Panel builders and maintenance crews need a plug-in control relay, with its socket, for machine cabinets. A 24 V DC controller output has to switch three separate loads, each over to one of two circuits. The socket is wired once. After that, a worn relay must be exchanged by hand, with the supply off, without touching a wire. Staff want to see through the housing whether the relay has operated.

The cabinet is locked, dry and dusty, with air up to 40 °C. Circuits are fused at 10 A. The rail may run upright. Plug and socket must each interchange with other 11-pin products.

This is a catalogue product for a price-led market, 300,000 sets a year, so cost matters in every piece. The maker is an electromechanical components firm with moulding, press, machining, winding, plating and assembly departments. Its suppliers cover castings, sintered parts, springs, fasteners, contact materials, films, wire and electronics.

| Item | Target or limit |
|---|---|
| Switching, each of three changeover circuits | 7.5 A at 220 V AC; 10 A at 24 V DC, resistive |
| Control side | 24 V DC, at most 2 W; operates at 19.2 V |
| Plug | IEC 60067, 11 pins of 2.36 ± 0.08 mm on a 19.05 mm circle, 10 mm long; post 8 x 15 mm, key between pins 1 and 11 |
| Mounting | EN 60715 rail, 35 x 7.5 mm, lips 1 mm thick; or two M4 cheese-head screws 34 mm apart |
| Each terminal | two wires, to 2.5 mm² solid or 1.5 mm² flexible; screw torque 0.8 N m |
| Size with relay fitted | 48 mm along the rail, 65 mm across it, 100 mm above it |
| Mass, complete | 160 g; must not slide down an upright rail |
| Pull to remove relay | 10 to 60 N |
| Mouldings that hold live metal | self-extinguishing, class V-0 |

**Design reasoning**

**What the numbers ask for**

Three changeover circuits need nine pins and the coil two, which uses all eleven. I size every switched path for 10 A, the fuse value. The 2 W limit at 24 V means at least 288 ohm in the coil. The relay must still operate at 19.2 V when the coil is hot.

Semiconductor switches lose early. At about 1 V drop, three circuits at 7.5 A make 22.5 W inside a closed cover, and they cannot hold a circuit closed without power. Metal contacts and an electromagnet it is.

**Eleven terminals in 48 mm**

Two 2.5 mm² solid wires, each 1.78 mm across, must pass either side of an M3.5 screw. A bay 7.2 mm wide leaves 1.85 mm a side. On one level, one end of the socket would need six bays. With seven walls of 1.2 mm that is 51.6 mm, over the limit. So I use two levels: four bays at each end at a 9.3 mm pitch, and three more 10 mm higher. The body is 42.5 x 51 mm. The price is that the three upper screws lie under the relay and can be reached only with it unplugged.

**Coil above the contacts**

An upright coil beside the contacts takes 23.2 mm for its flange, 1.5 mm for iron and 6.5 mm for the contact posts. With 1.3 mm of insulation, a 2.3 mm lead and two 1.3 mm cover walls, the relay becomes at least 37.4 mm wide. Its edge then comes within 1.3 mm of the axes of the lower screws, 20 mm from the centre, which admits a screwdriver shaft of only 2.6 mm. Height is available, so the coil lies across the relay above the contacts, and the cover stays 36 mm square, which admits a shaft of just under 4 mm.

**One armature, three blades**

A single hinged armature rocks on the yoke's front edge through 2.7° and carries three phosphor bronze blades. A bridge with two breaks per circuit would need no moving leads, but it would share the same spring force between twice as many contacts. I keep single contacts and accept three flexible leads.

The return spring pulls 5.7 N at 3.3 mm above the hinge, or 18.8 N mm. The normally closed contacts are 26 mm below it, so each gets 18.8 / 26 / 3 = 0.24 N. A blade 4.6 x 0.3 mm with 15.2 mm free has a rate of about 1 N/mm. The normally open side gets 0.3 mm of overtravel, so 0.3 N. The contact moves 26.4 x sin 2.7° = 1.24 mm. Taking off 0.23 mm of blade set and the overtravel leaves an open gap of 0.7 mm.

**Enough pull at 19.2 V**

4800 turns of 0.12 mm wire come to 358 ohm: 67 mA and 1.6 W at 24 V. At 19.2 V this gives 257 ampere-turns. The gap at the 8.5 mm pole is 0.63 mm plus plating. Neglecting the iron, the pull is about 5 N at 13.4 mm from the hinge, or 68 N mm against the spring's 19. With the copper at 100 °C it falls to about 40 N mm.

Yoke and armature are 1.5 mm steel DC01 and the core is C10C, all annealed. The armature carries 0.025 mm of copper plating, which keeps iron from touching iron, so the relay releases; I estimate at 3.5 V.

**Pins, forks and straps**

The pins are 3/32 inch brass tube, 2.38 mm, within the standard's band. A wire runs down each and is soldered at the tip.

In the socket, each pin enters a flat phosphor bronze fork riveted to a brass strap. One bronze piece from screw to pin would save the riveting, but bronze conducts about half as well as brass, and eight long shapes would then use spring metal. Eight strap shapes serve eleven terminals, because three are turned over. Forks come in two heights, one for each level.

The pin spreads each tine by 0.18 mm. I estimate 5 N a tine, so 22 tines at a friction of 0.27 hold the relay with about 30 N.

Under each strap sits a nut of 7.6 x 7.2 x 2 mm in a close pocket. At 0.8 N m its flanks press the plastic with about 27 MPa on average and perhaps 45 MPa at the corners.

**Holding the rail**

Two fixed hooks reach 1.5 mm behind one lip. A sliding acetal latch reaches 1.3 mm behind the other. A moulded spring arm would save a piece, but plastic under constant load creeps and loses its grip. A stainless compression spring therefore pushes the latch: 4 N at rest, 4.8 N on the rail, 7.7 N when drawn out 2.3 mm. On two faces at a friction of 0.2, 4.8 N gives 1.9 N of grip against 1.4 N of weight.

**Processes at 300,000 a year**

- **Mouldings.** Socket body and plate are PC V0. Base, deck, bobbin, carrier and clamp bar are PBT-GF30 V0, which stands the solder and contact heat. The cover is clear PC V0. All need draft and even walls; side windows, barbs and hooks need slides.
- **Pressed metal.** Straps, forks, posts, blades, tags, nuts and armature are flat blanks of one thickness, so they need no forming station; the blades only get a slight set toward the normally closed contacts. The yoke is folded in a progressive die.
- **Core.** Cold headed, with a tenon to stake into the yoke.
- **Film liner.** Die cut and folded between coil and yoke.
- **Pins, springs and coil.** Pins are cut from tube, then collared and flared in the base; the springs are coiled; the bobbin is wound and taped.
- **Bought.** Terminal screws with captive clamps, clad silver tin oxide contact rivets and two semi-tubular rivets.

**Order of assembly**

1. Mould the bobbin over its tags, wind and wrap it, then stake core, liner and yoke together.
2. Rivet the contacts to posts and blades, and the carrier, blades and bar to the armature.
3. Set the pins in the base. Stake posts and yoke in the deck, seat the armature and hook on the spring.
4. Solder the wires while the movement is open, thread them through the pins, stake the deck to the base and dip solder the tips.
5. Adjust by bending the posts, test, and snap on the cover.
6. Drop straps with forks, then nuts, into the upturned socket body, snap in the plate with its latch, and fit the screws.

**Check against the brief**

| Target | Verdict |
|---|---|
| 7.5 A AC, 10 A DC | to be tested; contacts bought for 10 A, gap 0.7 mm |
| Coil power | met, 1.6 W |
| Operates at 19.2 V, 40 °C air | to be tested; twice the spring's moment with a hot coil, before iron losses |
| Plug standard | met: 2.38 mm pins, 10 mm long, on 19.05 mm; keyed post 8 x 15 mm; coil on pins 2 and 10, commons on 1, 6 and 11, as is usual |
| Rail or M4 screws | met: recess 35.4 mm, lip slot 1.2 mm; slots 34 mm apart |
| Wires | not yet met; 1.85 mm each side of the screw is a thin margin for a 1.78 mm wire, and too little for the 1.9 mm that IEC 60228 allows, so the bays must widen to 7.4 mm |
| 0.8 N m | to be tested; the nut pocket is the weak place |
| Size | met: 42.5 mm; 57.5 mm with the latch drawn out; 84.3 mm above the rail |
| Mass | met, 140 g |
| Upright rail | to be tested; 1.9 N against 1.4 N is a thin margin, and a slip would call for a stronger latch spring |
| Removal pull | to be tested, about 30 N |
| V-0 mouldings | met; the acetal latch holds no live metal |
| Seeing it operate | not yet met; the cover is clear, but from the cabinet's front the armature's lug moves only 0.3 mm, so it needs a flag, not yet in the model |
| Dust | to be tested; the cover shields the contacts but isn't sealed |
| Cost | not costed |

**Limits and open points**

The standard pin circle leaves only 2.6 mm between the collars of coil and contact pins. Coil to contacts is therefore basic insulation at best, not safe separation: it suffices for 2.5 kV surges, but the 4 kV of a fixed installation needs 3 mm, so the pins need new seats and slightly thinner tube, as even without collars 2.38 mm pins stand only 2.99 mm apart. A breakdown could put 220 V on the controller's wiring. This stays open until the buyer confirms that the 24 V circuit will be earthed at one pole, insulated for 220 V throughout and free of bare parts that people can touch; the data sheet must require it too. The 0.7 mm gap is no isolating distance, and without an arc chute the relay suits only about 0.3 A at 220 V DC. Nothing seals against water. Part of the return spring's force is initial tension, 2.5 N of 5.7 N, so the first springs are gauged at their fitted length, 17.6 mm between the middles of the two hooks' wire with the armature released, where they must pull 5.7 N.

design.py (build123d, millimetres) builds the pieces and their assembly, and ends with product, the parts list, where each made piece names the folder of its shop programs. Part 1 of 2:

FILE: design.py
"""11-pin plug-in relay (24 V DC coil, three changeover poles) on its rail socket."""
from math import cos, radians, sin, tan

from build123d import *


CUT = Mode.SUBTRACT
DRAFT = 0.6
SLOPE = tan(radians(DRAFT))
PLAY, SLIDE_PLAY, SNUG = 0.2, 0.15, 0.1

# Plug and socket faces: IEC 60067 11-pin base, keyed between pins 1 and 11
PINS = range(1, 12)
PIN_D, PIN_L, PIN_R = 2.38, 10, 19.05 / 2  # 3/32 inch tube, within the standard's 2.36 +/- 0.08
SPIGOT_D, SPIGOT_L, KEY_W, KEY_R = 8, 15, 2.2, 5.1
BORE_D, PIN_HOLE_D = 8.25, 2.8

# Rail foot: EN 60715 top hat 35 x 7.5
RAIL_Y, RAIL_Z, LIP_Z, HOOK_REACH, HOOK_W = 17.7, 4.2, 3, 1.5, 7

# Socket body
HALF_W, HALF_L, WALL, PARTITION, RIB, BEVEL = 21.25, 25.5, 1.3, 1.2, 1, 1.4
INNER_X, INNER_Y, SLIT_X, SKIRT_X, SEAM_X, PLATE_END = 19.9, 14.8, 19, 20, 18.2, 17.9
PLATE_Z, LOW_FLOOR, LOW_TOP, UP_FLOOR, UP_TOP, BOSS_TOP = 6.5, 12, 18.5, 22, 28.5, 33
UP_FRONT, UP_REAR, SILL_Y, BOSS_D, HUB_D = -15.5, 14, 16.8, 27, 12.8
BORE_END = BOSS_TOP - SPIGOT_L - 0.5
BAY_PITCH, BAY_W, UP_X, SCREW_IN = 9.3, 7.2, 15.7, 5.5  # 1.85 on each side of a screw takes a solid wire of 2.5 mm2
MOUNT_X, MOUNT_Y, MOUNT_L, MOUNT_W, SEAT_W, SEAT_Z = 17, -1.6, 5.3, 4.5, 7.8, 26.3
CATCH_Y, CATCH_W, CATCH_Z, WINDOW_H = 15.8, 3.7, 5.4, 2.3
RECESS_W, RECESS_H, RECESS = 5.7, 2.8, 0.7
FOOT_Y, FOOT_W = 7.3, 3.7
EYE_Y, EYE_W, EYE_Z, EYE_DEPTH = -11.1, 5.8, 20.8, 2.8
BAY_X = [(k - 1.5) * BAY_PITCH for k in range(4)]
MOUNTS = [(-MOUNT_X, MOUNT_Y), (MOUNT_X, MOUNT_Y)]
# Terminal number: x, y of the face that its wire enters, floor height
BAYS = {**{n: (x, -HALF_L, LOW_FLOOR) for n, x in zip((5, 6, 7, 8), BAY_X)},
        **{n: (x, HALF_L, LOW_FLOOR) for n, x in zip((2, 1, 11, 10), BAY_X)},
        3: (-UP_X, UP_REAR, UP_FLOOR), 4: (-UP_X, UP_FRONT, UP_FLOOR), 9: (UP_X, UP_REAR, UP_FLOOR)}
LOWER, UPPER = ([n for n in PINS if BAYS[n][2] == z] for z in (LOW_FLOOR, UP_FLOOR))
FACING = {n: 1 if BAYS[n][1] > 0 else -1 for n in PINS}
SCREWS = {n: (x, y - FACING[n] * SCREW_IN, z) for n, (x, y, z) in sorted(BAYS.items())}
# Ribs from the hub to the nuts' pockets give each terminal a chamber of its own
REAR_RIBS = [[(5.9, 9.2), (5.9, 15.7)], [(12.9, 5.9)], [(HALF_W, -3)]]
RIBS = [*REAR_RIBS, *[[(-x, y) for x, y in rib] for rib in REAR_RIBS], [(0, SILL_Y)], [(-11.1, -9.6)],
        [(-3.4, -11.6), (-6.5, -15.7)], [(2.9, -9.9), (2.9, -15.7)], [(BAY_PITCH, -8), (BAY_PITCH, -SILL_Y)]]
# The walls round the upper nuts
REAR_NEST = [(10.5, 4.8), (12.9, 5.9), (15.8, 5.9), (15.8, 3.4), (HALF_W, 3.4), (HALF_W, 13.6), (11.9, 13.6), (10.5, 12.2)]
FRONT_NEST = [(-10.5, -9.2), (-14, -9.2), (-14, MOUNT_Y), (-HALF_W, MOUNT_Y), (-HALF_W, -INNER_Y), (-10.5, -INNER_Y)]

# Straps, receptacles and nuts
STRAP_T, STRAP_W, STRAP_END, PAD_FRONT = 1, 2.6, 3, 2.8
STRAP_TURNS = {2: [(-8.5, 12.4)], 3: [(-13.5, 3)], 5: [(-8.6, -12.9)], 8: [(13, -7.5)]}
FLIPPED = {9: 3, 10: 2, 11: 1}  # these terminals take the opposite strap, turned over
FORK_T, FORK_HALF, FORK_GAP, FORK_TIP, FORK_TANG, FORK_RIVET = 0.8, 2.25, 1.3, 1.9, 2.4, 0.6
FORK_ROOT, FORK_TOUCH, FORK_TOP, FORK_PINCH = 22.8, 30.9, 31.8, 0.18
GUIDE_Z = (30.4, 32)  # the slots in the boss that centre the forks' tips
NUT_W, NUT_L, NUT_T, NUT_R = 7.6, 7.2, 2, 1  # 0.8 Nm presses its flanks on the pocket with 25 to 45 MPa
SCREW_D, SCREW_PITCH, SCREW_L, NECK_D, NECK_L, HEAD_D, HEAD_H = 3.5, 0.6, 6, 2.9, 1.05, 6, 2.2
CLAMP_W, CLAMP_L, CLAMP_T, WIRE_ROOM = 6.9, 6, 1, 2.1

# Rail latch: the rail's edge pushes its shoulder 0.5 back, so that the spring clamps the rail against the hooks
GRIP_X, GRIP_T, GRIP_Z, LATCH_TOP, HUMP_X = 10.8, 2.2, 1.5, 5, 3.2
SLIDER_X, SLIDER_Z, LATCH_SHOULDER, LATCH_REACH, LATCH_STROKE = 6, 0.1, -16.8, 1.3, 2.3
TONGUE_X, FIN_X, POCKET_Z, POCKET_END, LATCH_SPRING_D, LATCH_WIRE = 4.8, 0.6, 0.9, -17.7, 4, 0.45
TONGUE_Y = WALL - HALF_L
LATCH_SPRING_Z = POCKET_Z + LATCH_SPRING_D / 2 + SNUG

# Plug base and cover, heights from the socket's boss
BASE_HALF, BASE_CORNER, FLOOR_T, FLANGE_Z, FLANGE_TOP, RIM_TOP, TAB_TOP = 18, 5.4, 2.5, 2.4, 5, 7.5, 13.2
COVER_T, SHOULDER_Z, COVER_TOP, COVER_HALF, COVER_BEVEL = 1.3, 17.4, 55.5, 17.1, 6
NOTCH_Y, BARB_Y, BARB_Z, BARB_H, BARB = 6, 5.6, 9, 1.8, 0.65
COVER_WINDOW = (BARB_Z - SLIDE_PLAY, BARB_Z + BARB_H + PLAY)
DIMPLE_D, DIMPLE_H, GATE_D = 4, 0.3, 2.4
RIM_HALF = BASE_HALF - COVER_T - 0.1
PIN_WALL, PIN_EYE, PIN_FLANGE_D, PIN_BEND, COLLAR_D, COLLAR_H = 0.3, 1.4, 3.6, 0.3, 2.8, 0.4

# Contact deck
DECK_Z, DECK_T, DECK_HALF, POLE_PITCH, BARRIER_H = 46.5, 2.5, 16.4, 8, 7
LEG_X, LEG_Y, LEG_D, PEG_D, PEG_OUT, LINK_Y = 12.5, 10, 3.4, 2, 3, 9
POST_W, POST_T, POST_H, POST_TANG, NC_TAIL, NO_TAIL, SOLDER_EYE = 4.8, 0.8, 7.6, 3.2, 8, 6.5, 1.5
SADDLE_HALF, SADDLE_H = 9, 9
DECK_TOP = DECK_Z + DECK_T
POLE_X = (-POLE_PITCH, 0, POLE_PITCH)
BETWEEN_X = (-POLE_PITCH / 2, POLE_PITCH / 2)
LEGS = [(i * LEG_X, j * LEG_Y) for i in (-1, 1) for j in (-1, 1)]

# Magnet
IRON, IRON_BEND, YOKE_HALF, YOKE_Y, BULGE_R, EAR_W = 1.5, 0.8, 9.5, 12.2, 12, 2.3
HINGE_Y, HINGE_Z, CORE_Z, SWING = -6, 80.2, 66.8, 2.7
ANCHOR_Y, LUG_W, LUG_H, SPRING_ARM, SPRING_D, SPRING_WIRE = 7.5, 3, 6, 3.3, 4.6, 0.6
TANG_X, TANG_W, TANG_OUT = 5.5, 4, 1.5
CORE_D, POLE_D, POLE_T, TENON_D, LINER_T = 6, 8.5, 1.6, 4, 0.2
PIP_D, PIP_DROP = 2.4, 8  # keys the bobbin to the yoke
TUBE_D, FLANGE_D, FRONT_FLANGE, REAR_FLANGE, WINDING_D, WRAP_T = 8, 23.2, 1, 2.5, 22.7, 0.15
TAG_X, TAG_W, TAG_T, TAG_IN, TAG_OUT, TAG_Z, APRON = 5.5, 1.4, 0.8, 2.8, 3, 1.2, 11
TAGS = [Pos(x, -APRON, TAG_Z) for x in (-TAG_X, TAG_X)]
CORE_L = YOKE_Y - HINGE_Y - POLE_T
BOBBIN_L = CORE_L - LINER_T
LINER_ROOF = YOKE_Y - HINGE_Y - IRON_BEND - PLAY

# Armature set: y up from the hinge, z forward from the pole face
# Creepage is 4 from pole to pole, 3 from a blade to the iron, and 2.5 more from the iron to the coil
ARM_HALF, ARM_DROP, CARRIER_HALF, CARRIER_DROP, CARRIER_RISE, CARRIER_T, RIB_H = 12, 18.7, 11.9, 20.4, 2.8, 3.2, 1.5
BAR_HALF, BAR_H, BAR_T, RIVET_Y, RIVET_D, SLEEVE_D = 10.8, 8.4, 2.6, -7, 2, 4
BLADE_T, BLADE_W, BLADE_TAB, BLADE_RISE, CONTACT_Y = 0.3, 4.6, 5.2, 1.5, -26.4
EYE_X, EYE_RISE = -1.2, 0.1  # where a lead is hooked through its blade and soldered
LEAD_D, LEAD_SLOT, LEAD_GRIP, LEAD_SLOPE, LEAD_YAWS = 2.3, 2.1, 3, 45, (10, 42, -25)
CONTACT_D, CONTACT_SHANK, BUTTON, DOME_R = 4, 2, 0.8, 10
# A blade's rate is 1 N/mm: its set presses the NC contact with 0.23 N, the overtravel the NO contact with 0.3 N
BLADE_SET, OVERTRAVEL = 0.23, 0.3  # adjusted by bending the posts before the cover goes on
RIVET_HOLE = RIVET_D + 0.1
RIVETS = [(x, RIVET_Y) for x in BETWEEN_X]
BLADE_ROOT = RIVET_Y - BAR_H / 2
BLADE_Z = IRON + CARRIER_T
BAR_Z = BLADE_Z + BLADE_T
LAND_X = [x + s * POLE_PITCH / 2 for x in POLE_X[::2] for s in (-1, 1)]
LEADS = [Pos(x + EYE_X, EYE_RISE, CARRIER_T) * Rot(0, yaw, 0) * Rot(LEAD_SLOPE, 0, 0) for x, yaw in zip(POLE_X, LEAD_YAWS)]

UPRIGHT = Rot(90, 0, 0)
PLUG = Pos(0, 0, BOSS_TOP)
YOKE = Pos(0, YOKE_Y, CORE_Z)
COIL = YOKE * UPRIGHT * Pos(0, 0, LINER_T)
ARM = Pos(0, HINGE_Y, HINGE_Z) * Rot(90 - SWING, 0, 0)  # released
_, NC_FACE, CONTACT_Z = (ARM * Pos(0, CONTACT_Y, BAR_Z + BUTTON)).position
NO_FACE = HINGE_Y - BLADE_Z + BUTTON - BLADE_SET - OVERTRAVEL
NC_Y, NO_Y = NC_FACE - BUTTON, NO_FACE + BUTTON  # the posts' inner faces
SPRING_Z = HINGE_Z + SPRING_ARM
HOOK_OUT = 0.62  # from a lug's face to the middle of the hook's wire
SPRING_Y = (ARM * Pos(0, SPRING_ARM, IRON + HOOK_OUT)).position.Y
SPRING_L = ANCHOR_Y + IRON + HOOK_OUT - SPRING_Y


def pin_angle(n):
    return 90 + (n - 0.5) * 360 / len(PINS)


def pin_at(n, r=PIN_R):
    return r * cos(radians(pin_angle(n))), r * sin(radians(pin_angle(n)))


def drafted(plan, z0, z1, mode=Mode.ADD, taper=DRAFT):
    """Extrudes a plan from z0 to z1, narrowing on the way by the mould's draft."""
    root = Plane((0, 0, z0), z_dir=(0, 0, z1 - z0))
    solids = [Solid.extrude(Pos(0, 0, z0) * face, (0, 0, z1 - z0)) for face in plan.faces()]
    add([s.draft(s.faces().filter_by(Axis.Z, reverse=True), root, taper) if taper else s for s in solids], mode=mode)


def span(xs, ys, mode=Mode.ADD, r=0):
    """A rectangle between two x and two y, with corner radius r."""
    w, h = abs(xs[1] - xs[0]), abs(ys[1] - ys[0])
    with Locations((sum(xs) / 2, sum(ys) / 2)):
        return RectangleRounded(w, h, r, mode=mode) if r else Rectangle(w, h, mode=mode)


def about(half, middle=0):
    return middle - half, middle + half


def block(xs, ys, zs, mode=Mode.ADD, taper=DRAFT, r=0):
    with BuildSketch() as plan:
        span(xs, ys, r=r)
    drafted(plan, *zs, mode, taper)


def rounds(places, d, zs, mode=Mode.ADD, taper=DRAFT):
    with BuildSketch() as plan, Locations(*places):
        Circle(d / 2)
    drafted(plan, *zs, mode, taper)


def track(points, width, mode=Mode.ADD):
    """A band with round ends along the points."""
    for a, b in zip(points, points[1:]):
        SlotCenterPoint((Vector(a) + Vector(b)) / 2, b, width, mode=mode)


def outline(*points, mode=Mode.ADD):
    add(Face(Wire.make_polygon(points)), mode=mode)


def tube(outer, wall, length):
    with BuildPart() as part:
        with BuildSketch():
            Circle(outer / 2)
            Circle(outer / 2 - wall, mode=CUT)
        extrude(amount=length)
    return part.part


# ---------------------------------------------------------------- socket

def strap_way(n):
    if n in FLIPPED:
        return [(-x, y) for x, y in strap_way(FLIPPED[n])]
    return [pin_at(n), pin_at(n, PIN_R + 2), *STRAP_TURNS.get(n, []), SCREWS[n][:2]]


def nut_pocket(n):
    """Pocket for nut and pad, with the strap's way in: draft brings both to a snug fit at the bay's floor"""
    x, y, floor = SCREWS[n]
    grow = SNUG + (floor - PLATE_Z) * SLOPE
    with BuildSketch() as mouth:
        span(about(NUT_W / 2 + grow, x), about(NUT_L / 2 + grow, y), r=NUT_R + grow)
        track(strap_way(n)[-2:], STRAP_W + 2 * grow)
    return mouth.sketch


def socket_chambers():
    """The eleven rooms inside the body, open below"""
    upper = (UP_FRONT + WALL + 0.2, UP_REAR - WALL - 0.2)
    with BuildSketch() as plan:
        Rectangle(2 * INNER_X, 2 * INNER_Y)
        Circle(HUB_D / 2, mode=CUT)
        for rib in RIBS:
            track([(0, 0), *rib], PARTITION, CUT)
        for s in (-1, 1):
            track([(s * (MOUNT_X - 0.4), MOUNT_Y), (s * HALF_W, MOUNT_Y)], MOUNT_W + 2 * WALL, CUT)
            outline(*[(s * x, y) for x, y in REAR_NEST[::s]], mode=CUT)
        outline(*FRONT_NEST, mode=CUT)
    with BuildPart() as rooms:
        block(about(HALF_W), about(HALF_L), (PLATE_Z, LOW_FLOOR), taper=0)
        block(about(HALF_W), upper, (LOW_FLOOR, UP_FLOOR))
        block((-9, 16.5), (upper[0] + 0.3, MOUNT_Y - SEAT_W / 2 - WALL), (UP_FLOOR, UP_TOP - 1.6))
        block((0, HALF_W), (EYE_Y + EYE_W / 2 + WALL, MOUNT_Y), (UP_FLOOR, SEAT_Z - 1.6))
        block(about(10), (MOUNT_Y + SEAT_W / 2 + WALL, upper[1] - 0.3), (UP_FLOOR, UP_TOP - 1.6))
        rounds([(0, 0)], BOSS_D - 2 * WALL, (UP_FLOOR, GUIDE_Z[0]))
        block((HALF_W - EYE_DEPTH - WALL, HALF_W + 1), about(EYE_W / 2 + WALL, EYE_Y), (UP_FLOOR, EYE_Z - WALL), CUT)
        drafted(plan, PLATE_Z, BOSS_TOP, Mode.INTERSECT)
        for n in PINS:
            drafted(nut_pocket(n), PLATE_Z, BAYS[n][2])
        for i in (-1, 1):
            for j in (-1, 1):  # slits free the side walls where they spring over the plate's barbs
                block((i * SLIT_X, i * INNER_X), (j * (CATCH_Y - CATCH_W - WALL), j * (HALF_L - WALL - PLAY)), (PLATE_Z, LOW_FLOOR))
        with BuildSketch() as guides, PolarLocations(PIN_R, len(PINS), pin_angle(1)):
            Rectangle(2 * FORK_HALF, FORK_T + SLIDE_PLAY)
        drafted(guides, *GUIDE_Z[::-1], taper=-8)
    return rooms.part


def side_openings():
    """Rail recess around the feet, and the windows for the plate's barbs."""
    with BuildSketch() as plan:
        span(about(RAIL_Y), (0, RAIL_Z))
        for s in (-1, 1):
            span(about(FOOT_W / 2, s * FOOT_Y), (0, RAIL_Z), CUT)
            span(about(CATCH_W / 2, s * CATCH_Y), (CATCH_Z, CATCH_Z + WINDOW_H))
    return plan.sketch


def recesses():
    """A shallow recess under the mouth of each bay."""
    with BuildPart() as rooms:
        for x, y, z in BAYS.values():
            block(about(RECESS_W / 2, x), about(RECESS, y), (z - RECESS_H, z), taper=-DRAFT)
    return rooms.part


def make_socket_body():
    seat = about(SEAT_W / 2, MOUNT_Y)
    sill, lean, tip = LOW_FLOOR + WALL, (UP_TOP - LOW_FLOOR) * SLOPE, POCKET_Z + PLAY
    with BuildPart() as body:
        with BuildSketch(Plane.YZ) as lower:
            span(about(HALF_L), (0, LOW_TOP))
            chamfer(lower.vertices().group_by(Axis.Y)[-1], BEVEL)
        extrude(amount=HALF_W, both=True)
        for x in BAY_X:
            block(about(BAY_W / 2, x), about(HALF_L + 1), (LOW_FLOOR, LOW_TOP), CUT, -DRAFT)
        with BuildSketch(Plane.YZ) as upper:
            span(about(SILL_Y), (LOW_FLOOR, sill))
            outline((UP_FRONT, sill), (UP_REAR, sill), (UP_REAR - lean, UP_TOP), (UP_FRONT + lean, UP_TOP))
            chamfer(upper.vertices().group_by(Axis.Y)[-1], BEVEL)
        extrude(amount=HALF_W, both=True)
        for n in (3, 4, 9):
            x, y, z = BAYS[n]
            block(about(BAY_W / 2, x), (y, MOUNT_Y + FACING[n] * (SEAT_W / 2 + WALL)), (z, UP_TOP), CUT, -DRAFT)
        block(about(HALF_W), seat, (SEAT_Z, UP_TOP), CUT, 0)  # seats for two M4 cheese-head screws
        rounds([(0, 0)], BOSS_D, (UP_FLOOR, BOSS_TOP))
        # Eye for a hold-down clip
        eye = about(EYE_W / 2, EYE_Y)
        block((HALF_W - EYE_DEPTH, HALF_W - WALL), eye, (EYE_Z, UP_TOP), CUT, -DRAFT)
        for zs in ((EYE_Z, EYE_Z + WINDOW_H), (SEAT_Z, UP_TOP)):
            block((HALF_W - WALL, HALF_W), eye, zs, CUT, 0)
        # Ledge for the clip's other hook
        block(about(RECESS, -HALF_W), about(EYE_W / 2, SCREWS[3][1]), (EYE_Z, EYE_Z + WINDOW_H), CUT, 0)
        # Underside
        block(about(SKIRT_X), about(HALF_L - WALL), (0, PLATE_Z), CUT)
        block(about(SEAM_X), about(HALF_L + 1), (0, PLATE_Z), CUT)
        # Forked tongue: the latch's stop and the spring's seat, with a ramp that lifts the spring off the latch's fin
        block(about(TONGUE_X), (-HALF_L, TONGUE_Y), (PLATE_Z, tip))
        block(about(FIN_X + PLAY), (-HALF_L, TONGUE_Y), (LATCH_TOP + PLAY, tip), CUT, -DRAFT)
        with BuildSketch(Plane.YZ):
            outline((TONGUE_Y, tip + 1.1), (TONGUE_Y - 0.6, tip), (TONGUE_Y, tip))
        extrude(amount=TONGUE_X, both=True, mode=CUT)
        add(socket_chambers(), mode=CUT)
        for n, (x, y, z) in SCREWS.items():  # the bay's floor reaches over the nut's front edge and holds the terminal down
            ys = [y + FACING[n] * reach for reach in (PAD_FRONT + SNUG, NUT_L / 2 + PLAY)]
            block(about(NUT_W / 2 + PLAY, x), ys, (z - STRAP_T, z), taper=0)
        with BuildSketch(Plane.YZ.offset(HALF_W), Plane.YZ.offset(-HALF_W)):
            add(side_openings())
        extrude(amount=HALF_W - INNER_X + PLAY, both=True, mode=CUT)
        add(recesses(), mode=CUT)
        with BuildSketch() as slots, Locations(*MOUNTS):
            SlotOverall(MOUNT_L, MOUNT_W)
        drafted(slots, SEAT_Z, PLATE_Z, CUT, -DRAFT)
        # The bore tapers with the spigot, and is relieved below it
        rounds([(0, 0)], BORE_D, (BOSS_TOP, BORE_END), CUT)
        block(about(KEY_W / 2 + SNUG), (0, KEY_R + SNUG), (BOSS_TOP, BORE_END), CUT, r=0.6)
        rounds([(0, 0)], HUB_D - 2 * WALL, (PLATE_Z, BORE_END), CUT)
        rounds([(0, 0)], BORE_D + 1, (BOSS_TOP, BOSS_TOP - 1), CUT, 45)
        with Locations((0, 0, BOSS_TOP)), PolarLocations(PIN_R, len(PINS), pin_angle(1)):
            CounterSinkHole(PIN_HOLE_D / 2, PIN_HOLE_D / 2 + PLAY, BOSS_TOP - GUIDE_Z[0], 90)
    return body.part


def make_socket_plate():
    """Closes the chambers, carries straps and nuts, and hooks on the rail"""
    edge, end, barb = SKIRT_X - SLIDE_PLAY, PLATE_END, CATCH_Z + SNUG
    with BuildPart() as plate:
        with BuildSketch(Plane.XY.offset(RAIL_Z)):
            Rectangle(2 * end, 2 * HALF_L)
            Rectangle(2 * edge, 2 * (HALF_L - WALL - PLAY))
            for x, y in MOUNTS:
                track([(x, y), (2 * x, y)], MOUNT_L + 2 * PLAY, CUT)
        extrude(amount=PLATE_Z - RAIL_Z)
        with BuildSketch(Plane.XZ.offset(CATCH_Y), Plane.XZ.offset(-CATCH_Y)):
            outline((edge, barb), (edge + BARB, barb), (edge + BARB, barb + PLAY), (edge, PLATE_Z))
            mirror(about=Plane.YZ)
        extrude(amount=CATCH_W / 2 - PLAY, both=True)
        for j in (-1, 1):
            block(about(end), (j * RAIL_Y, j * HALF_L), (RAIL_Z, 0))
        block(about(end - 1.6), (RAIL_Y + 1.8, HALF_L - 1.6), (0, RAIL_Z), CUT)
        for i in (-1, 1):
            block((i * (GRIP_X + 1.8), i * (end - 1.6)), (-RAIL_Y - 1.8, 1.6 - HALF_L), (0, RAIL_Z), CUT)
        with BuildSketch(Plane.XZ.offset(-LATCH_SHOULDER)):  # T-slot for the latch
            span(about(GRIP_X + SLIDE_PLAY), (GRIP_Z - SNUG, LATCH_TOP + SNUG))
        extrude(amount=HALF_L + LATCH_SHOULDER, taper=-DRAFT, mode=CUT)
        block(about(SLIDER_X + PLAY), (-HALF_L, LATCH_SHOULDER), (GRIP_Z, 0), CUT, -DRAFT)
        block(about(TONGUE_X + SNUG), (-HALF_L, TONGUE_Y + SNUG), (LATCH_TOP, PLATE_Z), CUT, 0)
        tip = RAIL_Y - HOOK_REACH
        with BuildSketch(*[Plane.YZ.offset(s * (end - PLAY - HOOK_W / 2)) for s in (-1, 1)]):
            outline((tip, LIP_Z), (tip, LIP_Z - 1), (RAIL_Y + 0.5, 0.5), (RAIL_Y + 0.5, LIP_Z))
        extrude(amount=HOOK_W / 2, both=True)
        for n, (x, y, floor) in SCREWS.items():  # a hollow pillar takes the screwdriver's thrust, a prop the pin's
            under = floor - STRAP_T - SNUG
            rounds([(x, y)], NUT_L - 0.7, (PLATE_Z, under - NUT_T))
            rounds([(x, y)], SCREW_D + 0.5, (PLATE_Z, under - NUT_T), CUT, -DRAFT)
            rounds([pin_at(n)], STRAP_END, (PLATE_Z, under - FORK_RIVET))
    return plate.part


def make_latch():
    front, back, tip = -HALF_L - GRIP_T, -HALF_L - SNUG, LATCH_SHOULDER + LATCH_REACH
    stop, bore = TONGUE_Y + LATCH_STROKE, LATCH_SPRING_D / 2 + PLAY
    with BuildPart() as latch:
        with BuildSketch(Plane.XY.offset(GRIP_Z)) as grip:
            span(about(GRIP_X), (front, LATCH_SHOULDER))
            outline((-4.8, front), (-2.5, front - 2), (2.5, front - 2), (4.8, front))
            fillet(grip.vertices().filter_by(lambda v: v.Y < -HALF_L - 1), 0.7)
            with BuildLine():  # screwdriver eye
                arc = ThreePointArc((-3, front + 0.9), (0, front - 1), (3, front + 0.9))
                Line(arc @ 1, arc @ 0)
            make_face(mode=CUT)
        extrude(amount=LATCH_TOP - GRIP_Z)
        with BuildSketch(Plane.XZ.offset(-back)):  # hump behind the eye
            with BuildLine():
                arc = ThreePointArc((-HUMP_X, LATCH_TOP), (0, PLATE_Z - PLAY), (HUMP_X, LATCH_TOP))
                Line(arc @ 1, arc @ 0)
            make_face()
        extrude(amount=RIB)
        with BuildSketch(Plane.YZ):  # keel, with the ramp that rides over the rail's lip
            outline((back, SLIDER_Z), (-RAIL_Y, SLIDER_Z), (tip, LIP_Z - 0.6), (tip, LIP_Z), (back, LIP_Z))
        extrude(amount=SLIDER_X, both=True)
        # Pockets for tongue and spring; a fin keeps the spring squeezed until the tongue is in
        depth = (POCKET_Z, LATCH_TOP)
        block(about(TONGUE_X + PLAY), (back, stop), depth, CUT, -DRAFT)
        block(about(bore), (TONGUE_Y, POCKET_END), depth, CUT, -DRAFT)
        block(about(FIN_X), (back - RIB / 2, TONGUE_Y - PLAY), depth)
        for i in (-1, 1):
            block((i * (bore + RIB), i * (TONGUE_X + PLAY)), (stop + WALL, POCKET_END - RIB / 2), depth, CUT, -DRAFT)
            block((i * (SLIDER_X + PLAY), i * (GRIP_X - WALL)), (back, POCKET_END - RIB / 2), (GRIP_Z + WALL, LATCH_TOP), CUT, -DRAFT)
    return latch.part


def make_strap(n):
    """Joins screw n, at the origin, to the receptacle of pin n"""
    x, y, _ = SCREWS[n]
    with BuildPart() as strap:
        with BuildSketch(Pos(-x, -y)):
            span(about(NUT_W / 2, x), (y - FACING[n] * NUT_L / 2, y + FACING[n] * PAD_FRONT), r=NUT_R)
            track(strap_way(n), STRAP_W)
            with Locations((x, y)):
                Circle(SCREW_D / 2 + 0.05, mode=CUT)
            with Locations(Pos(pin_at(n)) * Rot(0, 0, pin_angle(n))):
                SlotOverall(2 * FORK_HALF + PLAY, STRAP_END)
                Rectangle(FORK_TANG + 0.05, FORK_T + 0.05, mode=CUT)
        extrude(amount=STRAP_T / 2, both=True)
    return strap.part


def make_receptacle(floor, staked=True):
    """Fork contact, drawn unsprung: each tine presses the pin with 5 N. Its tang is riveted under the strap"""
    under, spread = floor - STRAP_T, 1.4 if staked else 1
    with BuildPart() as fork:
        with BuildSketch(Pos(0, -floor)):
            with BuildLine():
                flank = Polyline((FORK_GAP, FORK_TOP), (FORK_TIP, FORK_TOP), (FORK_HALF, FORK_ROOT + FORK_GAP),
                                 (FORK_HALF, floor), (0, floor), (0, FORK_ROOT))
                root = JernArc(flank @ 1, (1, 0), FORK_GAP, 90)
                inside = Line(root @ 1, (FORK_GAP, 2 * FORK_TOUCH - FORK_TOP))
                ThreePointArc(inside @ 1, (PIN_D / 2 - FORK_PINCH, FORK_TOUCH), flank @ 0)
            make_face()
            mirror(about=Plane.YZ)
            span(about(FORK_TANG / 2), (under, floor))
            span(about(FORK_TANG / 2 * spread), (under - FORK_RIVET * 1.4 / spread, under))
        extrude(amount=FORK_T / 2, both=True)
    return fork.part


def make_nut():
    with BuildPart() as nut:
        with BuildSketch():
            RectangleRounded(NUT_W, NUT_L, NUT_R)
            Circle(SCREW_D / 2, mode=CUT)
        extrude(amount=NUT_T)
    return nut.part


def make_wire_clamp():
    with BuildPart() as clamp:
        with BuildSketch():
            RectangleRounded(CLAMP_W, CLAMP_L, 0.8)
            Circle((NECK_D + PLAY) / 2, mode=CUT)
        extrude(amount=CLAMP_T)
        chamfer(clamp.faces().sort_by(Axis.Z)[-1].outer_wire().edges(), 0.2)
        with BuildSketch(Plane.XZ), GridLocations(5.2, 0, 2, 1):  # a groove for each wire
            Ellipse(0.6, 0.35)
        extrude(amount=CLAMP_W, both=True, mode=CUT)
    return clamp.part


def make_terminal_screw():
    with BuildPart() as screw:
        with BuildSketch(Plane.XZ) as half:
            span((0, HEAD_D / 2), (0, HEAD_H))
            fillet(half.vertices().group_by(Axis.Y)[-1].sort_by(Axis.X)[-1], 1.6)
            span((0, NECK_D / 2), (-NECK_L, 0))
            span((0, SCREW_D / 2), (-SCREW_L, -NECK_L))
        revolve(axis=Axis.Z)
        with BuildSketch(Plane.XZ, Plane.YZ):  # cross recess and slot
            outline((-2, HEAD_H), (-0.6, 0.4), (0.6, 0.4), (2, HEAD_H))
        extrude(amount=0.45, both=True, mode=CUT)
        block(about(0.45), about(HEAD_D), (HEAD_H - 1, HEAD_H), CUT, 0)
    return screw.part


def make_latch_spring():
    return tube(LATCH_SPRING_D, LATCH_WIRE, POCKET_END - TONGUE_Y)


# ---------------------------------------------------------------- relay: housing and fixed contacts

def make_plug_base():
    centre, corner = [(0, 0)], BASE_CORNER - COVER_T
    with BuildPart() as base:
        block(about(RIM_HALF), about(RIM_HALF), (FLANGE_TOP, TAB_TOP), r=corner)
        block(about(RIM_HALF - WALL), about(RIM_HALF - WALL), (FLANGE_TOP, TAB_TOP), CUT, -DRAFT, corner - WALL)
        for s in (-1, 1):  # the rim stays high only at the two catches
            block(about(BASE_HALF), (s * (NOTCH_Y + 1), s * BASE_HALF), (RIM_TOP, TAB_TOP), CUT, -DRAFT)
            block(about(BASE_HALF), about(0.6, s * (NOTCH_Y - 1.3)), (TAB_TOP - 1, TAB_TOP), CUT, -DRAFT)
        with BuildSketch(Plane.XY.offset(FLANGE_Z)):
            RectangleRounded(2 * BASE_HALF, 2 * BASE_HALF, BASE_CORNER)
            for s in (-1, 1):
                span((s * RIM_HALF, s * BASE_HALF), about(NOTCH_Y), CUT)
        extrude(amount=FLANGE_TOP - FLANGE_Z)
        with BuildSketch(Plane.XZ):
            outline((RIM_HALF - PLAY, BARB_Z), (RIM_HALF + BARB, BARB_Z), (RIM_HALF + BARB, BARB_Z + 0.5), (RIM_HALF - PLAY, BARB_Z + BARB_H))
            mirror(about=Plane.YZ)
        extrude(amount=BARB_Y, both=True)
        rounds(centre, BOSS_D + 1, (FLANGE_Z, 0))  # pin boss and keyed spigot
        rounds(centre, BOSS_D - 3, (FLANGE_TOP, FLOOR_T), CUT)
        rounds(centre, SPIGOT_D, (0, -SPIGOT_L))
        chamfer(base.edges().group_by(Axis.Z)[0], 0.6)
        block(about(KEY_W / 2), (0, KEY_R), (0, 1 - SPIGOT_L), r=0.6)
        rounds(centre, SPIGOT_D - 3, (FLOOR_T, 1.5 - SPIGOT_L), CUT)
        with Locations(*[Pos(pin_at(n)) * Rot(180, 0, 0) for n in PINS]):
            CounterBoreHole(PIN_D / 2, COLLAR_D / 2 + 0.05, COLLAR_H, FLOOR_T)
        mouths = base.edges().filter_by_position(Axis.Z, *about(SNUG, FLOOR_T)).filter_by(GeomType.CIRCLE)
        fillet(mouths.group_by(SortBy.RADIUS)[0], PIN_BEND)
        with BuildSketch() as fences, PolarLocations(PIN_R, len(PINS), pin_angle(0.5)):  # lengthen the creepage between the pins
            Rectangle(5.4, RIB)
        drafted(fences, FLOOR_T, FLOOR_T + RIB)
        rounds(LEGS, PEG_D + PLAY, (FLANGE_Z, FLANGE_TOP), CUT, 0)
    return base.part


def pin_form(inset, rim):
    """A round-nosed shank that flares into a disc of radius rim: the outside of a pin, or its inside."""
    r, top = PIN_D / 2 - inset, FLOOR_T + inset
    with BuildPart() as form:
        with BuildSketch(Plane.XZ):
            with BuildLine():
                nose = JernArc((0, inset - PIN_L), (1, 0), r, 90)
                shank = Line(nose @ 1, (r, FLOOR_T - PIN_BEND))
                flare = JernArc(shank @ 1, (0, 1), PIN_BEND + inset, -90)
                Polyline(flare @ 1, (rim, top), (rim, top + PIN_WALL), (0, top + PIN_WALL), nose @ 0)
            make_face()
        revolve(axis=Axis.Z)
    return form.part


def make_pin():
    """Tube pin, as set: its nose rounded but open for the wire, its mouth flared inside the base, a collar upset under it"""
    with BuildPart() as pin:
        add(pin_form(0, PIN_FLANGE_D / 2))
        rounds([(0, 0)], COLLAR_D, (0, COLLAR_H), taper=0)
        add(pin_form(PIN_WALL, PIN_FLANGE_D), mode=CUT)
        Hole(PIN_EYE / 2)
    return pin.part


def octagon(inset):
    with BuildSketch() as plan:
        span(about(COVER_HALF - inset), about(COVER_HALF - inset))
        chamfer(plan.vertices(), COVER_BEVEL - 0.6 * inset)
        fillet(plan.vertices(), 2 - inset)
    return plan.sketch


def make_cover():
    inside, ledge = about(BASE_HALF - COVER_T), SHOULDER_Z - COVER_T
    with BuildPart() as cover:
        block(about(BASE_HALF), about(BASE_HALF), (FLANGE_TOP, SHOULDER_Z), r=BASE_CORNER)
        fillet(cover.edges().group_by(Axis.Z)[-1], 0.6)
        drafted(octagon(0), SHOULDER_Z, COVER_TOP)
        fillet(cover.edges().group_by(Axis.Z)[-1], 0.5)
        block(inside, inside, (FLANGE_TOP, ledge), CUT, r=BASE_CORNER - COVER_T)
        drafted(octagon(COVER_T), ledge, COVER_TOP - COVER_T, CUT)
        rounds([(0, 0)], DIMPLE_D + COVER_T, (COVER_TOP - COVER_T, COVER_TOP - COVER_T - DIMPLE_H))
        rounds([(0, 0)], DIMPLE_D, (COVER_TOP, COVER_TOP - DIMPLE_H), CUT)  # the gate's dimple and pip
        rounds([(0, 0)], GATE_D, (COVER_TOP - DIMPLE_H, COVER_TOP))
        for s in (-1, 1):  # tongues in the base's notches
            block((s * (BASE_HALF - COVER_T), s * BASE_HALF), about(NOTCH_Y - 0.1), (FLANGE_Z, FLANGE_TOP), taper=0)
        block(about(BASE_HALF), about(BARB_Y + PLAY), COVER_WINDOW, CUT, 0)
    return cover.part


def make_deck(staked=True):
    foot, under = BOSS_TOP + FLANGE_TOP - DECK_Z, BOSS_TOP + FLANGE_Z - DECK_Z
    head_d, head_h = (LEG_D, PEG_OUT * (PEG_D / LEG_D) ** 2) if staked else (PEG_D, PEG_OUT)
    with BuildPart() as deck:
        with BuildSketch():
            RectangleRounded(2 * DECK_HALF, 2 * DECK_HALF, BASE_CORNER - COVER_T)
            for s in (-1, 1):  # ways for the leads, slots for the yoke
                outline((s * 7, -3), (s * DECK_HALF, -3), (s * DECK_HALF, 7), (s * 14, 4), (s * 10, 6), (s * 7, 6), mode=CUT)
                span(about(TANG_W / 2 + SNUG, s * TANG_X), about((IRON + SNUG) / 2, YOKE_Y + IRON / 2), CUT)
                with Locations((s * TAG_X, LINK_Y)):
                    Circle(1.5, mode=CUT)
            for x in POLE_X:
                for ys in ((NC_Y - POST_T, NC_Y), (NO_Y, NO_Y + POST_T)):
                    span(about((POST_TANG + SNUG) / 2, x), ys, CUT)
        extrude(amount=DECK_T)
        for x in BETWEEN_X:  # arc barriers
            block(about(0.55, x), (NC_Y - 1.3, NO_Y + 2.5), (DECK_T, DECK_T + BARRIER_H))
        # A saddle carries the coil's front flange and shields it from the contacts; a rib backs the yoke's foot
        flange = YOKE_Y - CORE_L
        block(about(SADDLE_HALF), (flange + FRONT_FLANGE - WALL, flange + FRONT_FLANGE), (DECK_T, DECK_T + SADDLE_H))
        with BuildSketch(Plane.XZ.offset(-flange)), Locations((0, CORE_Z - DECK_Z)):
            Circle(FLANGE_D / 2 + 0.05)
        extrude(amount=WALL, both=True, mode=CUT)
        block(about(YOKE_HALF - 1), about(WALL / 2, YOKE_Y + IRON + (SNUG + WALL) / 2), (DECK_T, 2 * DECK_T))
        rounds(LEGS, LEG_D, (0, foot))
        rounds(LEGS, PEG_D, (foot, under), taper=0)
        rounds(LEGS, head_d, (under, under - head_h), taper=0)  # heat-staked under the base
    return deck.part


def make_post(tail, staked=True):
    """Origin at the contact's seat; the tail has a solder eye under the deck."""
    foot = DECK_TOP - CONTACT_Z
    with BuildPart() as post:
        with BuildSketch() as plan:
            span(about(POST_W / 2), (foot, foot + POST_H))
            span(about(POST_TANG / 2), (foot - tail, foot))
            corners = plan.vertices().group_by(Axis.Y)
            fillet(corners[0] + corners[-1], 0.8)
            if staked:  # a lug is chiselled up from each edge against the deck
                for mode, drop in ((Mode.ADD, 0.25), (CUT, 0.75)):
                    with Locations((0, foot - DECK_T - drop)), GridLocations(POST_TANG, 0, 2, 1):
                        Rectangle(0.8, 0.5, mode=mode)
            Circle(CONTACT_SHANK / 2, mode=CUT)
            with Locations((0, foot - tail + POST_TANG / 2)):
                Circle(SOLDER_EYE / 2, mode=CUT)
        extrude(amount=-POST_T)
    return post.part


def contact_head():
    with BuildPart() as head:
        rounds([(0, 0)], CONTACT_D, (0, 2 * BUTTON), taper=0)
        with Locations((0, 0, BUTTON - DOME_R)):
            Sphere(DOME_R, mode=Mode.INTERSECT)
    return head.part


def make_fixed_contact():
    """Clad rivet, as set by a waffled punch."""
    tail_d, tail = 2.8, -POST_T - 0.36
    with BuildPart() as rivet:
        add(contact_head())
        rounds([(0, 0)], CONTACT_SHANK, (0, -POST_T), taper=0)
        rounds([(0, 0)], tail_d, (-POST_T, tail), taper=0)
        with BuildSketch(Plane.XZ, Plane.YZ), Locations((-0.45, tail), (0.45, tail)):
            Rectangle(0.2, 0.2, rotation=45)
        extrude(amount=tail_d, both=True, mode=CUT)
    return rivet.part


def make_moving_contact():
    """Rivet clad at both ends, as set: a cupped punch forms its tail into the second face."""
    with BuildPart() as rivet:
        add(contact_head())
        rounds([(0, 0)], CONTACT_SHANK, (0, -BLADE_T / 2), taper=0)
        mirror(about=Plane.XY.offset(-BLADE_T / 2))
    return rivet.part


# ---------------------------------------------------------------- relay: magnet and armature

def spring_lug(root, hinge):
    """A round-topped finger with two notches for the spring's hook."""
    with BuildSketch() as lug:
        span(about(LUG_W / 2), (root, hinge + LUG_H))
        fillet(lug.vertices().group_by(Axis.Y)[-1], 1.2)
        with Locations(*[(s * (LUG_W / 2 + 0.4), hinge + SPRING_ARM) for s in (-1, 1)]):
            Circle(0.9, mode=CUT)
    return lug.sketch


def make_yoke(staked=True):
    """Origin at the core's seat."""
    top, front, foot, under = HINGE_Z - CORE_Z, HINGE_Y - YOKE_Y, DECK_TOP - CORE_Z, DECK_Z - CORE_Z
    outer, anchor = IRON + IRON_BEND, ANCHOR_Y - YOKE_Y
    with BuildPart() as yoke:
        with BuildSketch(Plane.XZ) as leg:
            Circle(BULGE_R)
            span(about(BULGE_R), (top - outer, top), CUT)
            span(about(YOKE_HALF), (foot, top - outer))
            Circle(TENON_D / 2, mode=CUT)
            with Locations((0, -PIP_DROP)):
                Circle((PIP_D + PLAY) / 2, mode=CUT)
            for x in (-TANG_X, TANG_X):  # tangs, spread under the deck
                spread = 1.25 if staked else 1
                span(about(TANG_W / 2, x), (under, foot))
                span(about(TANG_W / 2 * spread, x), (under - TANG_OUT / spread, under))
            fillet(leg.vertices().group_by(Axis.Y)[0], IRON / 2)
        extrude(amount=-IRON)
        with BuildSketch(Plane.XY.offset(top)):
            span(about(YOKE_HALF), (front - IRON + PLAY, -IRON_BEND))
            span(about(YOKE_HALF - EAR_W), (front - IRON, front), CUT)  # hinge notch
            span(about(LUG_W / 2 + IRON + 0.1), (anchor + outer - 9, anchor + outer), CUT, 0.75)
        extrude(amount=-IRON)
        with BuildSketch(Plane.XY.offset(top - outer)):
            span(about(YOKE_HALF), (0, IRON))
        revolve(axis=Axis((0, -IRON_BEND, top - outer), (1, 0, 0)), revolution_arc=90)
        with BuildSketch(Plane.XY.offset(top + IRON_BEND)):
            span(about(LUG_W / 2), (anchor, anchor + IRON))
        revolve(axis=Axis((0, anchor + outer, top + IRON_BEND), (1, 0, 0)), revolution_arc=90)
        with BuildSketch(Plane.XZ.offset(-anchor)):
            add(spring_lug(top + IRON_BEND, top))
        extrude(amount=-IRON)
    return yoke.part


def make_core(staked=True):
    tail_d, tail_h = (1.25 * TENON_D, 0.64) if staked else (TENON_D, 1)
    with BuildPart() as core:
        with BuildSketch(Plane.XZ):
            span((0, POLE_D / 2), (CORE_L, CORE_L + POLE_T))
            span((0, CORE_D / 2), (0, CORE_L))
            span((0, TENON_D / 2), (-IRON, 0))
            span((0, tail_d / 2), (-IRON - tail_h, -IRON))
        revolve(axis=Axis.Z)
    return core.part


def make_yoke_liner():
    """Folded film between the yoke and the coil with its tags"""
    fold = HINGE_Z - CORE_Z - IRON - IRON_BEND
    with BuildPart() as liner:
        with BuildSketch():
            span(about(YOKE_HALF), (DECK_TOP + PLAY - CORE_Z, fold))
            Circle((CORE_D + PLAY) / 2, mode=CUT)
            with Locations((0, -PIP_DROP)):
                Circle(PIP_D / 2 + 2 * PLAY, mode=CUT)
        extrude(amount=LINER_T)
        revolve(liner.faces().sort_by(Axis.Y)[-1], Axis((0, fold, IRON_BEND), (1, 0, 0)), 90)
        extrude(liner.faces().sort_by(Axis.Z)[-1], amount=LINER_ROOF)
    return liner.part


def make_bobbin():
    bore, barrel, rim, front = (CORE_D + SLIDE_PLAY) / 2, TUBE_D / 2, FLANGE_D / 2, BOBBIN_L - FRONT_FLANGE
    with BuildPart() as bobbin:
        with BuildSketch(Plane.XZ):
            outline((bore, 0), (rim - 0.4, 0), (rim, 0.4), (rim, REAR_FLANGE - 0.15), (barrel, REAR_FLANGE), (barrel, front),
                    (rim, front + 0.15), (rim, BOBBIN_L), (bore + BOBBIN_L * SLOPE, BOBBIN_L), (bore, CORE_D / 2))
        revolve(axis=Axis.Z)
        block(about(TAG_X + 2), (-APRON, -5), (0, REAR_FLANGE - 0.15), taper=0)  # apron for the tags
        rounds([(0, -PIP_DROP)], PIP_D, (0, PLAY - IRON))
        add([at * make_coil_tag() for at in TAGS], mode=CUT)
    return bobbin.part


def make_coil_tag():
    with BuildPart() as tag:
        with BuildSketch():
            span(about(TAG_W / 2), (0, TAG_IN))
            span(about(TAG_W - PLAY), (TAG_IN - 1.2, TAG_IN), r=0.4)  # head that anchors it in the moulding
            span(about(TAG_W), (-TAG_OUT, 0), r=0.4)
        extrude(amount=TAG_T / 2, both=True)
    return tag.part


def make_winding():
    length, end_d = BOBBIN_L - FRONT_FLANGE - REAR_FLANGE, 0.4
    with BuildPart() as winding:
        add(tube(WINDING_D, (WINDING_D - TUBE_D) / 2, length))
        with BuildSketch(Plane.XZ.offset(APRON + 1)), Locations((-TAG_X, 0.3), (TAG_X, 0.3)):
            Circle(end_d / 2)  # skeined start and finish, led to the tags
        extrude(amount=-5)
        rounds([(x, -APRON - 1) for x in (-TAG_X, TAG_X)], 2 * end_d, (TAG_Z + TAG_T / 2 - REAR_FLANGE, 0.6), taper=0)
    return winding.part


def make_coil_wrap():
    """Covers the winding from flange to flange; the wire's ends come out under its edge."""
    with BuildPart() as wrap:
        add(tube(WINDING_D + 2 * WRAP_T, WRAP_T, BOBBIN_L - FRONT_FLANGE - REAR_FLANGE))
        for x in (-TAG_X, TAG_X):
            block(about(0.3, x), (-WINDING_D, 0), (0, 0.6), CUT, 0)
    return wrap.part


def make_armature():
    """Its copper plating is the residual gap that keeps it from sticking to the core."""
    with BuildPart() as armature:
        with BuildSketch():
            span(about(ARM_HALF), (-ARM_DROP, -IRON - 0.1), r=1)
            span(about(YOKE_HALF - EAR_W - 0.1), (-2 * IRON, 1))
            span(about(YOKE_HALF), (0.1, 1.7), r=0.5)  # shoulders over the yoke's ears
            add(spring_lug(0, 0))
            with Locations(*RIVETS):
                Circle(RIVET_HOLE / 2, mode=CUT)
        extrude(amount=IRON)
    return armature.part


def lead_slots():
    """Slanted slots that open the blades' eyes from behind and pinch the leads' insulation."""
    with BuildPart() as slots:
        with BuildSketch(*LEADS), Locations((0, 4 - LEAD_D / 2)):
            SlotOverall(8, LEAD_SLOT, rotation=90)
        extrude(amount=8, both=True)
        block(about(CARRIER_HALF), (RIVET_Y, CARRIER_RISE), (0, CARRIER_T), Mode.INTERSECT, 0)
    return slots.part


def make_carrier():
    tall = (-CARRIER_DROP, CARRIER_RISE)
    with BuildSketch() as ribs:  # between and beside the poles; under the bar they widen and locate the blades
        for x in (*BETWEEN_X, RIB / 2 - CARRIER_HALF, CARRIER_HALF - RIB / 2):
            span(about(RIB / 2, x), tall)
        span(about(CARRIER_HALF), about(BAR_H / 2, RIVET_Y))
        for x in POLE_X:
            span(about((BLADE_W + SNUG) / 2, x), tall, CUT)
    with BuildPart() as carrier:
        block(about(CARRIER_HALF), tall, (0, WALL), taper=0)
        block(about(CARRIER_HALF), (BLADE_ROOT, CARRIER_RISE), (WALL, CARRIER_T), taper=0)  # seat of the blades
        drafted(ribs, WALL, CARRIER_T, taper=0)
        drafted(ribs, CARRIER_T, CARRIER_T + RIB_H)
        for s in (-1, 1):  # cheeks beside the hinge
            block((s * (CARRIER_HALF - RIB), s * CARRIER_HALF), (-IRON, CARRIER_RISE), (0, -IRON), taper=0)
        add(lead_slots(), mode=CUT)
        rounds(RIVETS, SLEEVE_D + SLIDE_PLAY, (0, CARRIER_T + RIB_H), CUT, -DRAFT)
    return carrier.part


def make_clamp_bar():
    with BuildPart() as bar:
        block(about(BAR_HALF), about(BAR_H / 2, RIVET_Y), (0, BAR_T), taper=0, r=0.4)
        for x in LAND_X:  # grooves over the carrier's ribs
            block(about((POLE_PITCH - BLADE_W + SNUG) / 2, x), about(BAR_H, RIVET_Y), (0, RIB_H - BLADE_T + SNUG), CUT, 0)
        # A sleeve carries each rivet's head and sheathes its shank down to the armature
        rounds(RIVETS, SLEEVE_D, (RIB_H, SNUG - BLADE_T - CARRIER_T))
        with Locations(*RIVETS):
            Hole(RIVET_HOLE / 2)
    return bar.part


def make_blade():
    with BuildPart() as blade:
        with BuildSketch():
            span(about(BLADE_TAB / 2), (BLADE_ROOT + BAR_H + PLAY, BLADE_RISE), r=0.25)
            span(about(BLADE_W / 2), (CONTACT_Y - 2.6, 0), r=1)
            with Locations(*RIVETS):  # notches that key it to the bar's sleeves
                Circle((SLEEVE_D + SNUG) / 2, mode=CUT)
            with Locations((0, CONTACT_Y)):
                Circle(CONTACT_SHANK / 2, mode=CUT)
            with Locations((EYE_X, EYE_RISE)):
                Circle(SOLDER_EYE / 2, mode=CUT)
        extrude(amount=BLADE_T)
    return blade.part


def make_rivet():
    """Semi-tubular rivet, as set: its hollow end is rolled over on the armature."""
    grip = BAR_Z + BAR_T
    with BuildPart() as rivet:
        with BuildSketch(Plane.XZ):
            Ellipse(1.8, 0.6)
            span(about(RIVET_D), (-grip, 0), CUT)
            span(about(RIVET_D / 2), (-grip, 0))
            span(about(1.5), (-grip - 0.5, -grip), r=0.2)
            span(about(0.7), about(0.5, -grip), CUT)
            split(bisect_by=Plane.YZ)
        revolve(axis=Axis.Z)
    return rivet.part

def make_return_spring():
    mean = SPRING_D - SPRING_WIRE
    with BuildPart() as spring:
        with BuildSketch(Plane.XZ), Locations((0, SPRING_L / 2)):
            SlotOverall(SPRING_L, SPRING_D, rotation=90)
            SlotOverall(SPRING_L - SPRING_WIRE, mean - SPRING_WIRE, rotation=90, mode=CUT)
        extrude(amount=SPRING_WIRE / 4, both=True)
        with Locations((0, 0, mean)):
            add(tube(SPRING_D, SPRING_WIRE, SPRING_L - 2 * mean))
    return spring.part


if __name__ == "__main__":
    OVER, REARWARD = Rot(0, 180, 0), Rot(-90, 0, 0)
    strap = {n: make_strap(n) for n in PINS if n not in FLIPPED}
    straps = {n: Pos(SCREWS[n]) * Pos(0, 0, -STRAP_T / 2) * (OVER * strap[FLIPPED[n]] if n in FLIPPED else strap[n]) for n in PINS}
    clip_at = {n: Pos(*pin_at(n), BAYS[n][2]) * Rot(0, 0, pin_angle(n)) * UPRIGHT for n in PINS}
    nc_at = [Pos(x, NC_Y, CONTACT_Z) * UPRIGHT * OVER for x in POLE_X]
    no_at = [Pos(x, NO_Y, CONTACT_Z) * UPRIGHT for x in POLE_X]
    moving_at = [ARM * Pos(x, CONTACT_Y, BAR_Z) for x in POLE_X]
    tall, short = make_receptacle(LOW_FLOOR), make_receptacle(UP_FLOOR)
    nut, clamp, screw, pin, tag = make_nut(), make_wire_clamp(), make_terminal_screw(), make_pin(), make_coil_tag()
    nc_post, no_post, blade, rivet = make_post(NC_TAIL), make_post(NO_TAIL), make_blade(), make_rivet()
    fixed, moving = make_fixed_contact(), make_moving_contact()
    assembly = Compound(children=[
        Location() * make_socket_body(),  # Socket body-1
        Location() * make_socket_plate(),  # Socket plate-1
        Location() * make_latch(),  # Latch-1
        Pos(0, TONGUE_Y, LATCH_SPRING_Z) * REARWARD * make_latch_spring(),  # Latch spring-1
        *[straps[1], straps[11]],  # Strap A
        *[straps[2], straps[10]],  # Strap B
        *[straps[3], straps[9]],  # Strap C
        straps[4],  # Strap D-1
        straps[5],  # Strap E-1
        straps[6],  # Strap F-1
        straps[7],  # Strap G-1
        straps[8],  # Strap H-1
        *[clip_at[n] * tall for n in LOWER],  # Tall receptacle
        *[clip_at[n] * short for n in UPPER],  # Short receptacle
        *[Pos(x, y, z - STRAP_T - NUT_T) * nut for x, y, z in SCREWS.values()],  # Nut
        *[Pos(at) * clamp for at in SCREWS.values()],  # Wire clamp
        *[Pos(x, y, z + CLAMP_T) * screw for x, y, z in SCREWS.values()],  # Terminal screw
        PLUG * make_plug_base(),  # Plug base-1
        *[PLUG * Pos(pin_at(n)) * pin for n in PINS],  # Pin
        Pos(0, 0, DECK_Z) * make_deck(),  # Deck-1
        *[at * nc_post for at in nc_at],  # NC post
        *[at * no_post for at in no_at],  # NO post
        *[at * fixed for at in nc_at + no_at],  # Fixed contact
        YOKE * make_yoke(),  # Yoke-1
        YOKE * UPRIGHT * make_yoke_liner(),  # Yoke liner-1
        YOKE * UPRIGHT * make_core(),  # Core-1
        COIL * make_bobbin(),  # Bobbin-1
        *[COIL * at * tag for at in TAGS],  # Coil tag
        COIL * Pos(0, 0, REAR_FLANGE) * make_winding(),  # Winding-1
        COIL * Pos(0, 0, REAR_FLANGE) * make_coil_wrap(),  # Coil wrap-1
        ARM * make_armature(),  # Armature-1
        ARM * Pos(0, 0, IRON) * make_carrier(),  # Carrier-1
        *[ARM * Pos(x, 0, BLADE_Z) * blade for x in POLE_X],  # Contact blade
        ARM * Pos(0, 0, BAR_Z) * make_clamp_bar(),  # Clamp bar-1
        *[ARM * Pos(x, y, BAR_Z + BAR_T) * rivet for x, y in RIVETS],  # Rivet
        *[at * moving for at in moving_at],  # Moving contact
        Pos(0, SPRING_Y, SPRING_Z) * REARWARD * make_return_spring(),  # Return spring-1
        PLUG * make_cover(),  # Cover-1
    ])

    def made(name, material, finish, **more):
        return {name: {"folder": name.lower().replace(" ", "_"), "material": material, "finish": finish, **more}}

    def copies(name, numbers):
        return [f"{name}-{k}" for k in numbers]

    def put(names, way, travel):
        return {"put": [names] if isinstance(names, str) else names, "from": way, "travel": travel}

    def group(name, first, *steps):
        return {"group": name, "steps": [{"put": [first] if isinstance(first, str) else first}, *steps]}

    BLACK, WHITE, PBT = "#161a24 plastic", "#efeeea plastic", "PBT-GF30 V0"
    SEMS = "terminal screw M3.5 x 6 with captive clamp (SEMS)"
    CLAD = {"material": "silver tin oxide, bonded to copper", "finish": "copper", "set": True}
    UP, DOWN, FRONT, REAR = [0, 0, 1], [0, 0, -1], [0, -1, 0], [0, 1, 0]
    OFF_ARM = list(Plane(ARM).z_dir)
    POLES = (1, 2, 3)
    UNDONE = round(360 * WIRE_ROOM / SCREW_PITCH)
    SCREW_OUT = {n: UP_TOP - z for n, (_, _, z) in SCREWS.items()}
    STRAP = {n: f"Strap {'ABCDEFGH'[FLIPPED.get(n, n) - 1]}-{1 + (n in FLIPPED)}" for n in PINS}
    CLIP = {n: f"{kind} receptacle-{k}" for kind, row in (("Tall", LOWER), ("Short", UPPER)) for k, n in enumerate(row, 1)}
    # Pins of each pole: common, normally closed, normally open
    POLE_PINS = dict(zip(POLES, ((1, 4, 3), (6, 5, 7), (11, 8, 9))))
    ARM_SET = ["Armature-1", "Carrier-1", "Clamp bar-1", *copies("Rivet", (1, 2)), *copies("Contact blade", POLES)]
    POSTS = copies("NC post", POLES) + copies("NO post", POLES)
    RELAY = ["Plug base-1", "Deck-1", "Yoke-1", "Yoke liner-1", "Core-1", "Bobbin-1", "Winding-1", "Coil wrap-1", "Return spring-1",
             "Cover-1", *POSTS, *copies("Pin", PINS), *copies("Coil tag", (1, 2)), *copies("Fixed contact", range(1, 7))]

    def wire(name, on, at, way, pin, run, size, amps=10, out=UP, holds=None):
        """One wire, soldered to the copy "on" while the movement lies open. Its long bared end is threaded through the pin as the
        deck comes down, then trimmed and dip soldered at the pin's tip; it is drawn as far as the pin's mouth"""
        mouth = [*pin_at(pin), BOSS_TOP + FLOOR_T + PIN_WALL]
        return {"name": name, "after": "Return spring-1",
                "ends": {"top": {"on": on, "by": "solder", "at": list(at), "out": list(way)},
                         "pin": {"on": f"Pin-{pin}", "by": "solder", "at": mouth, "out": out, "after": "@movement"}},
                "holds": holds or {}, "runs": [["top", *run, "pin"]], "wires": [[name, "top.1", "pin.1", size, amps]]}
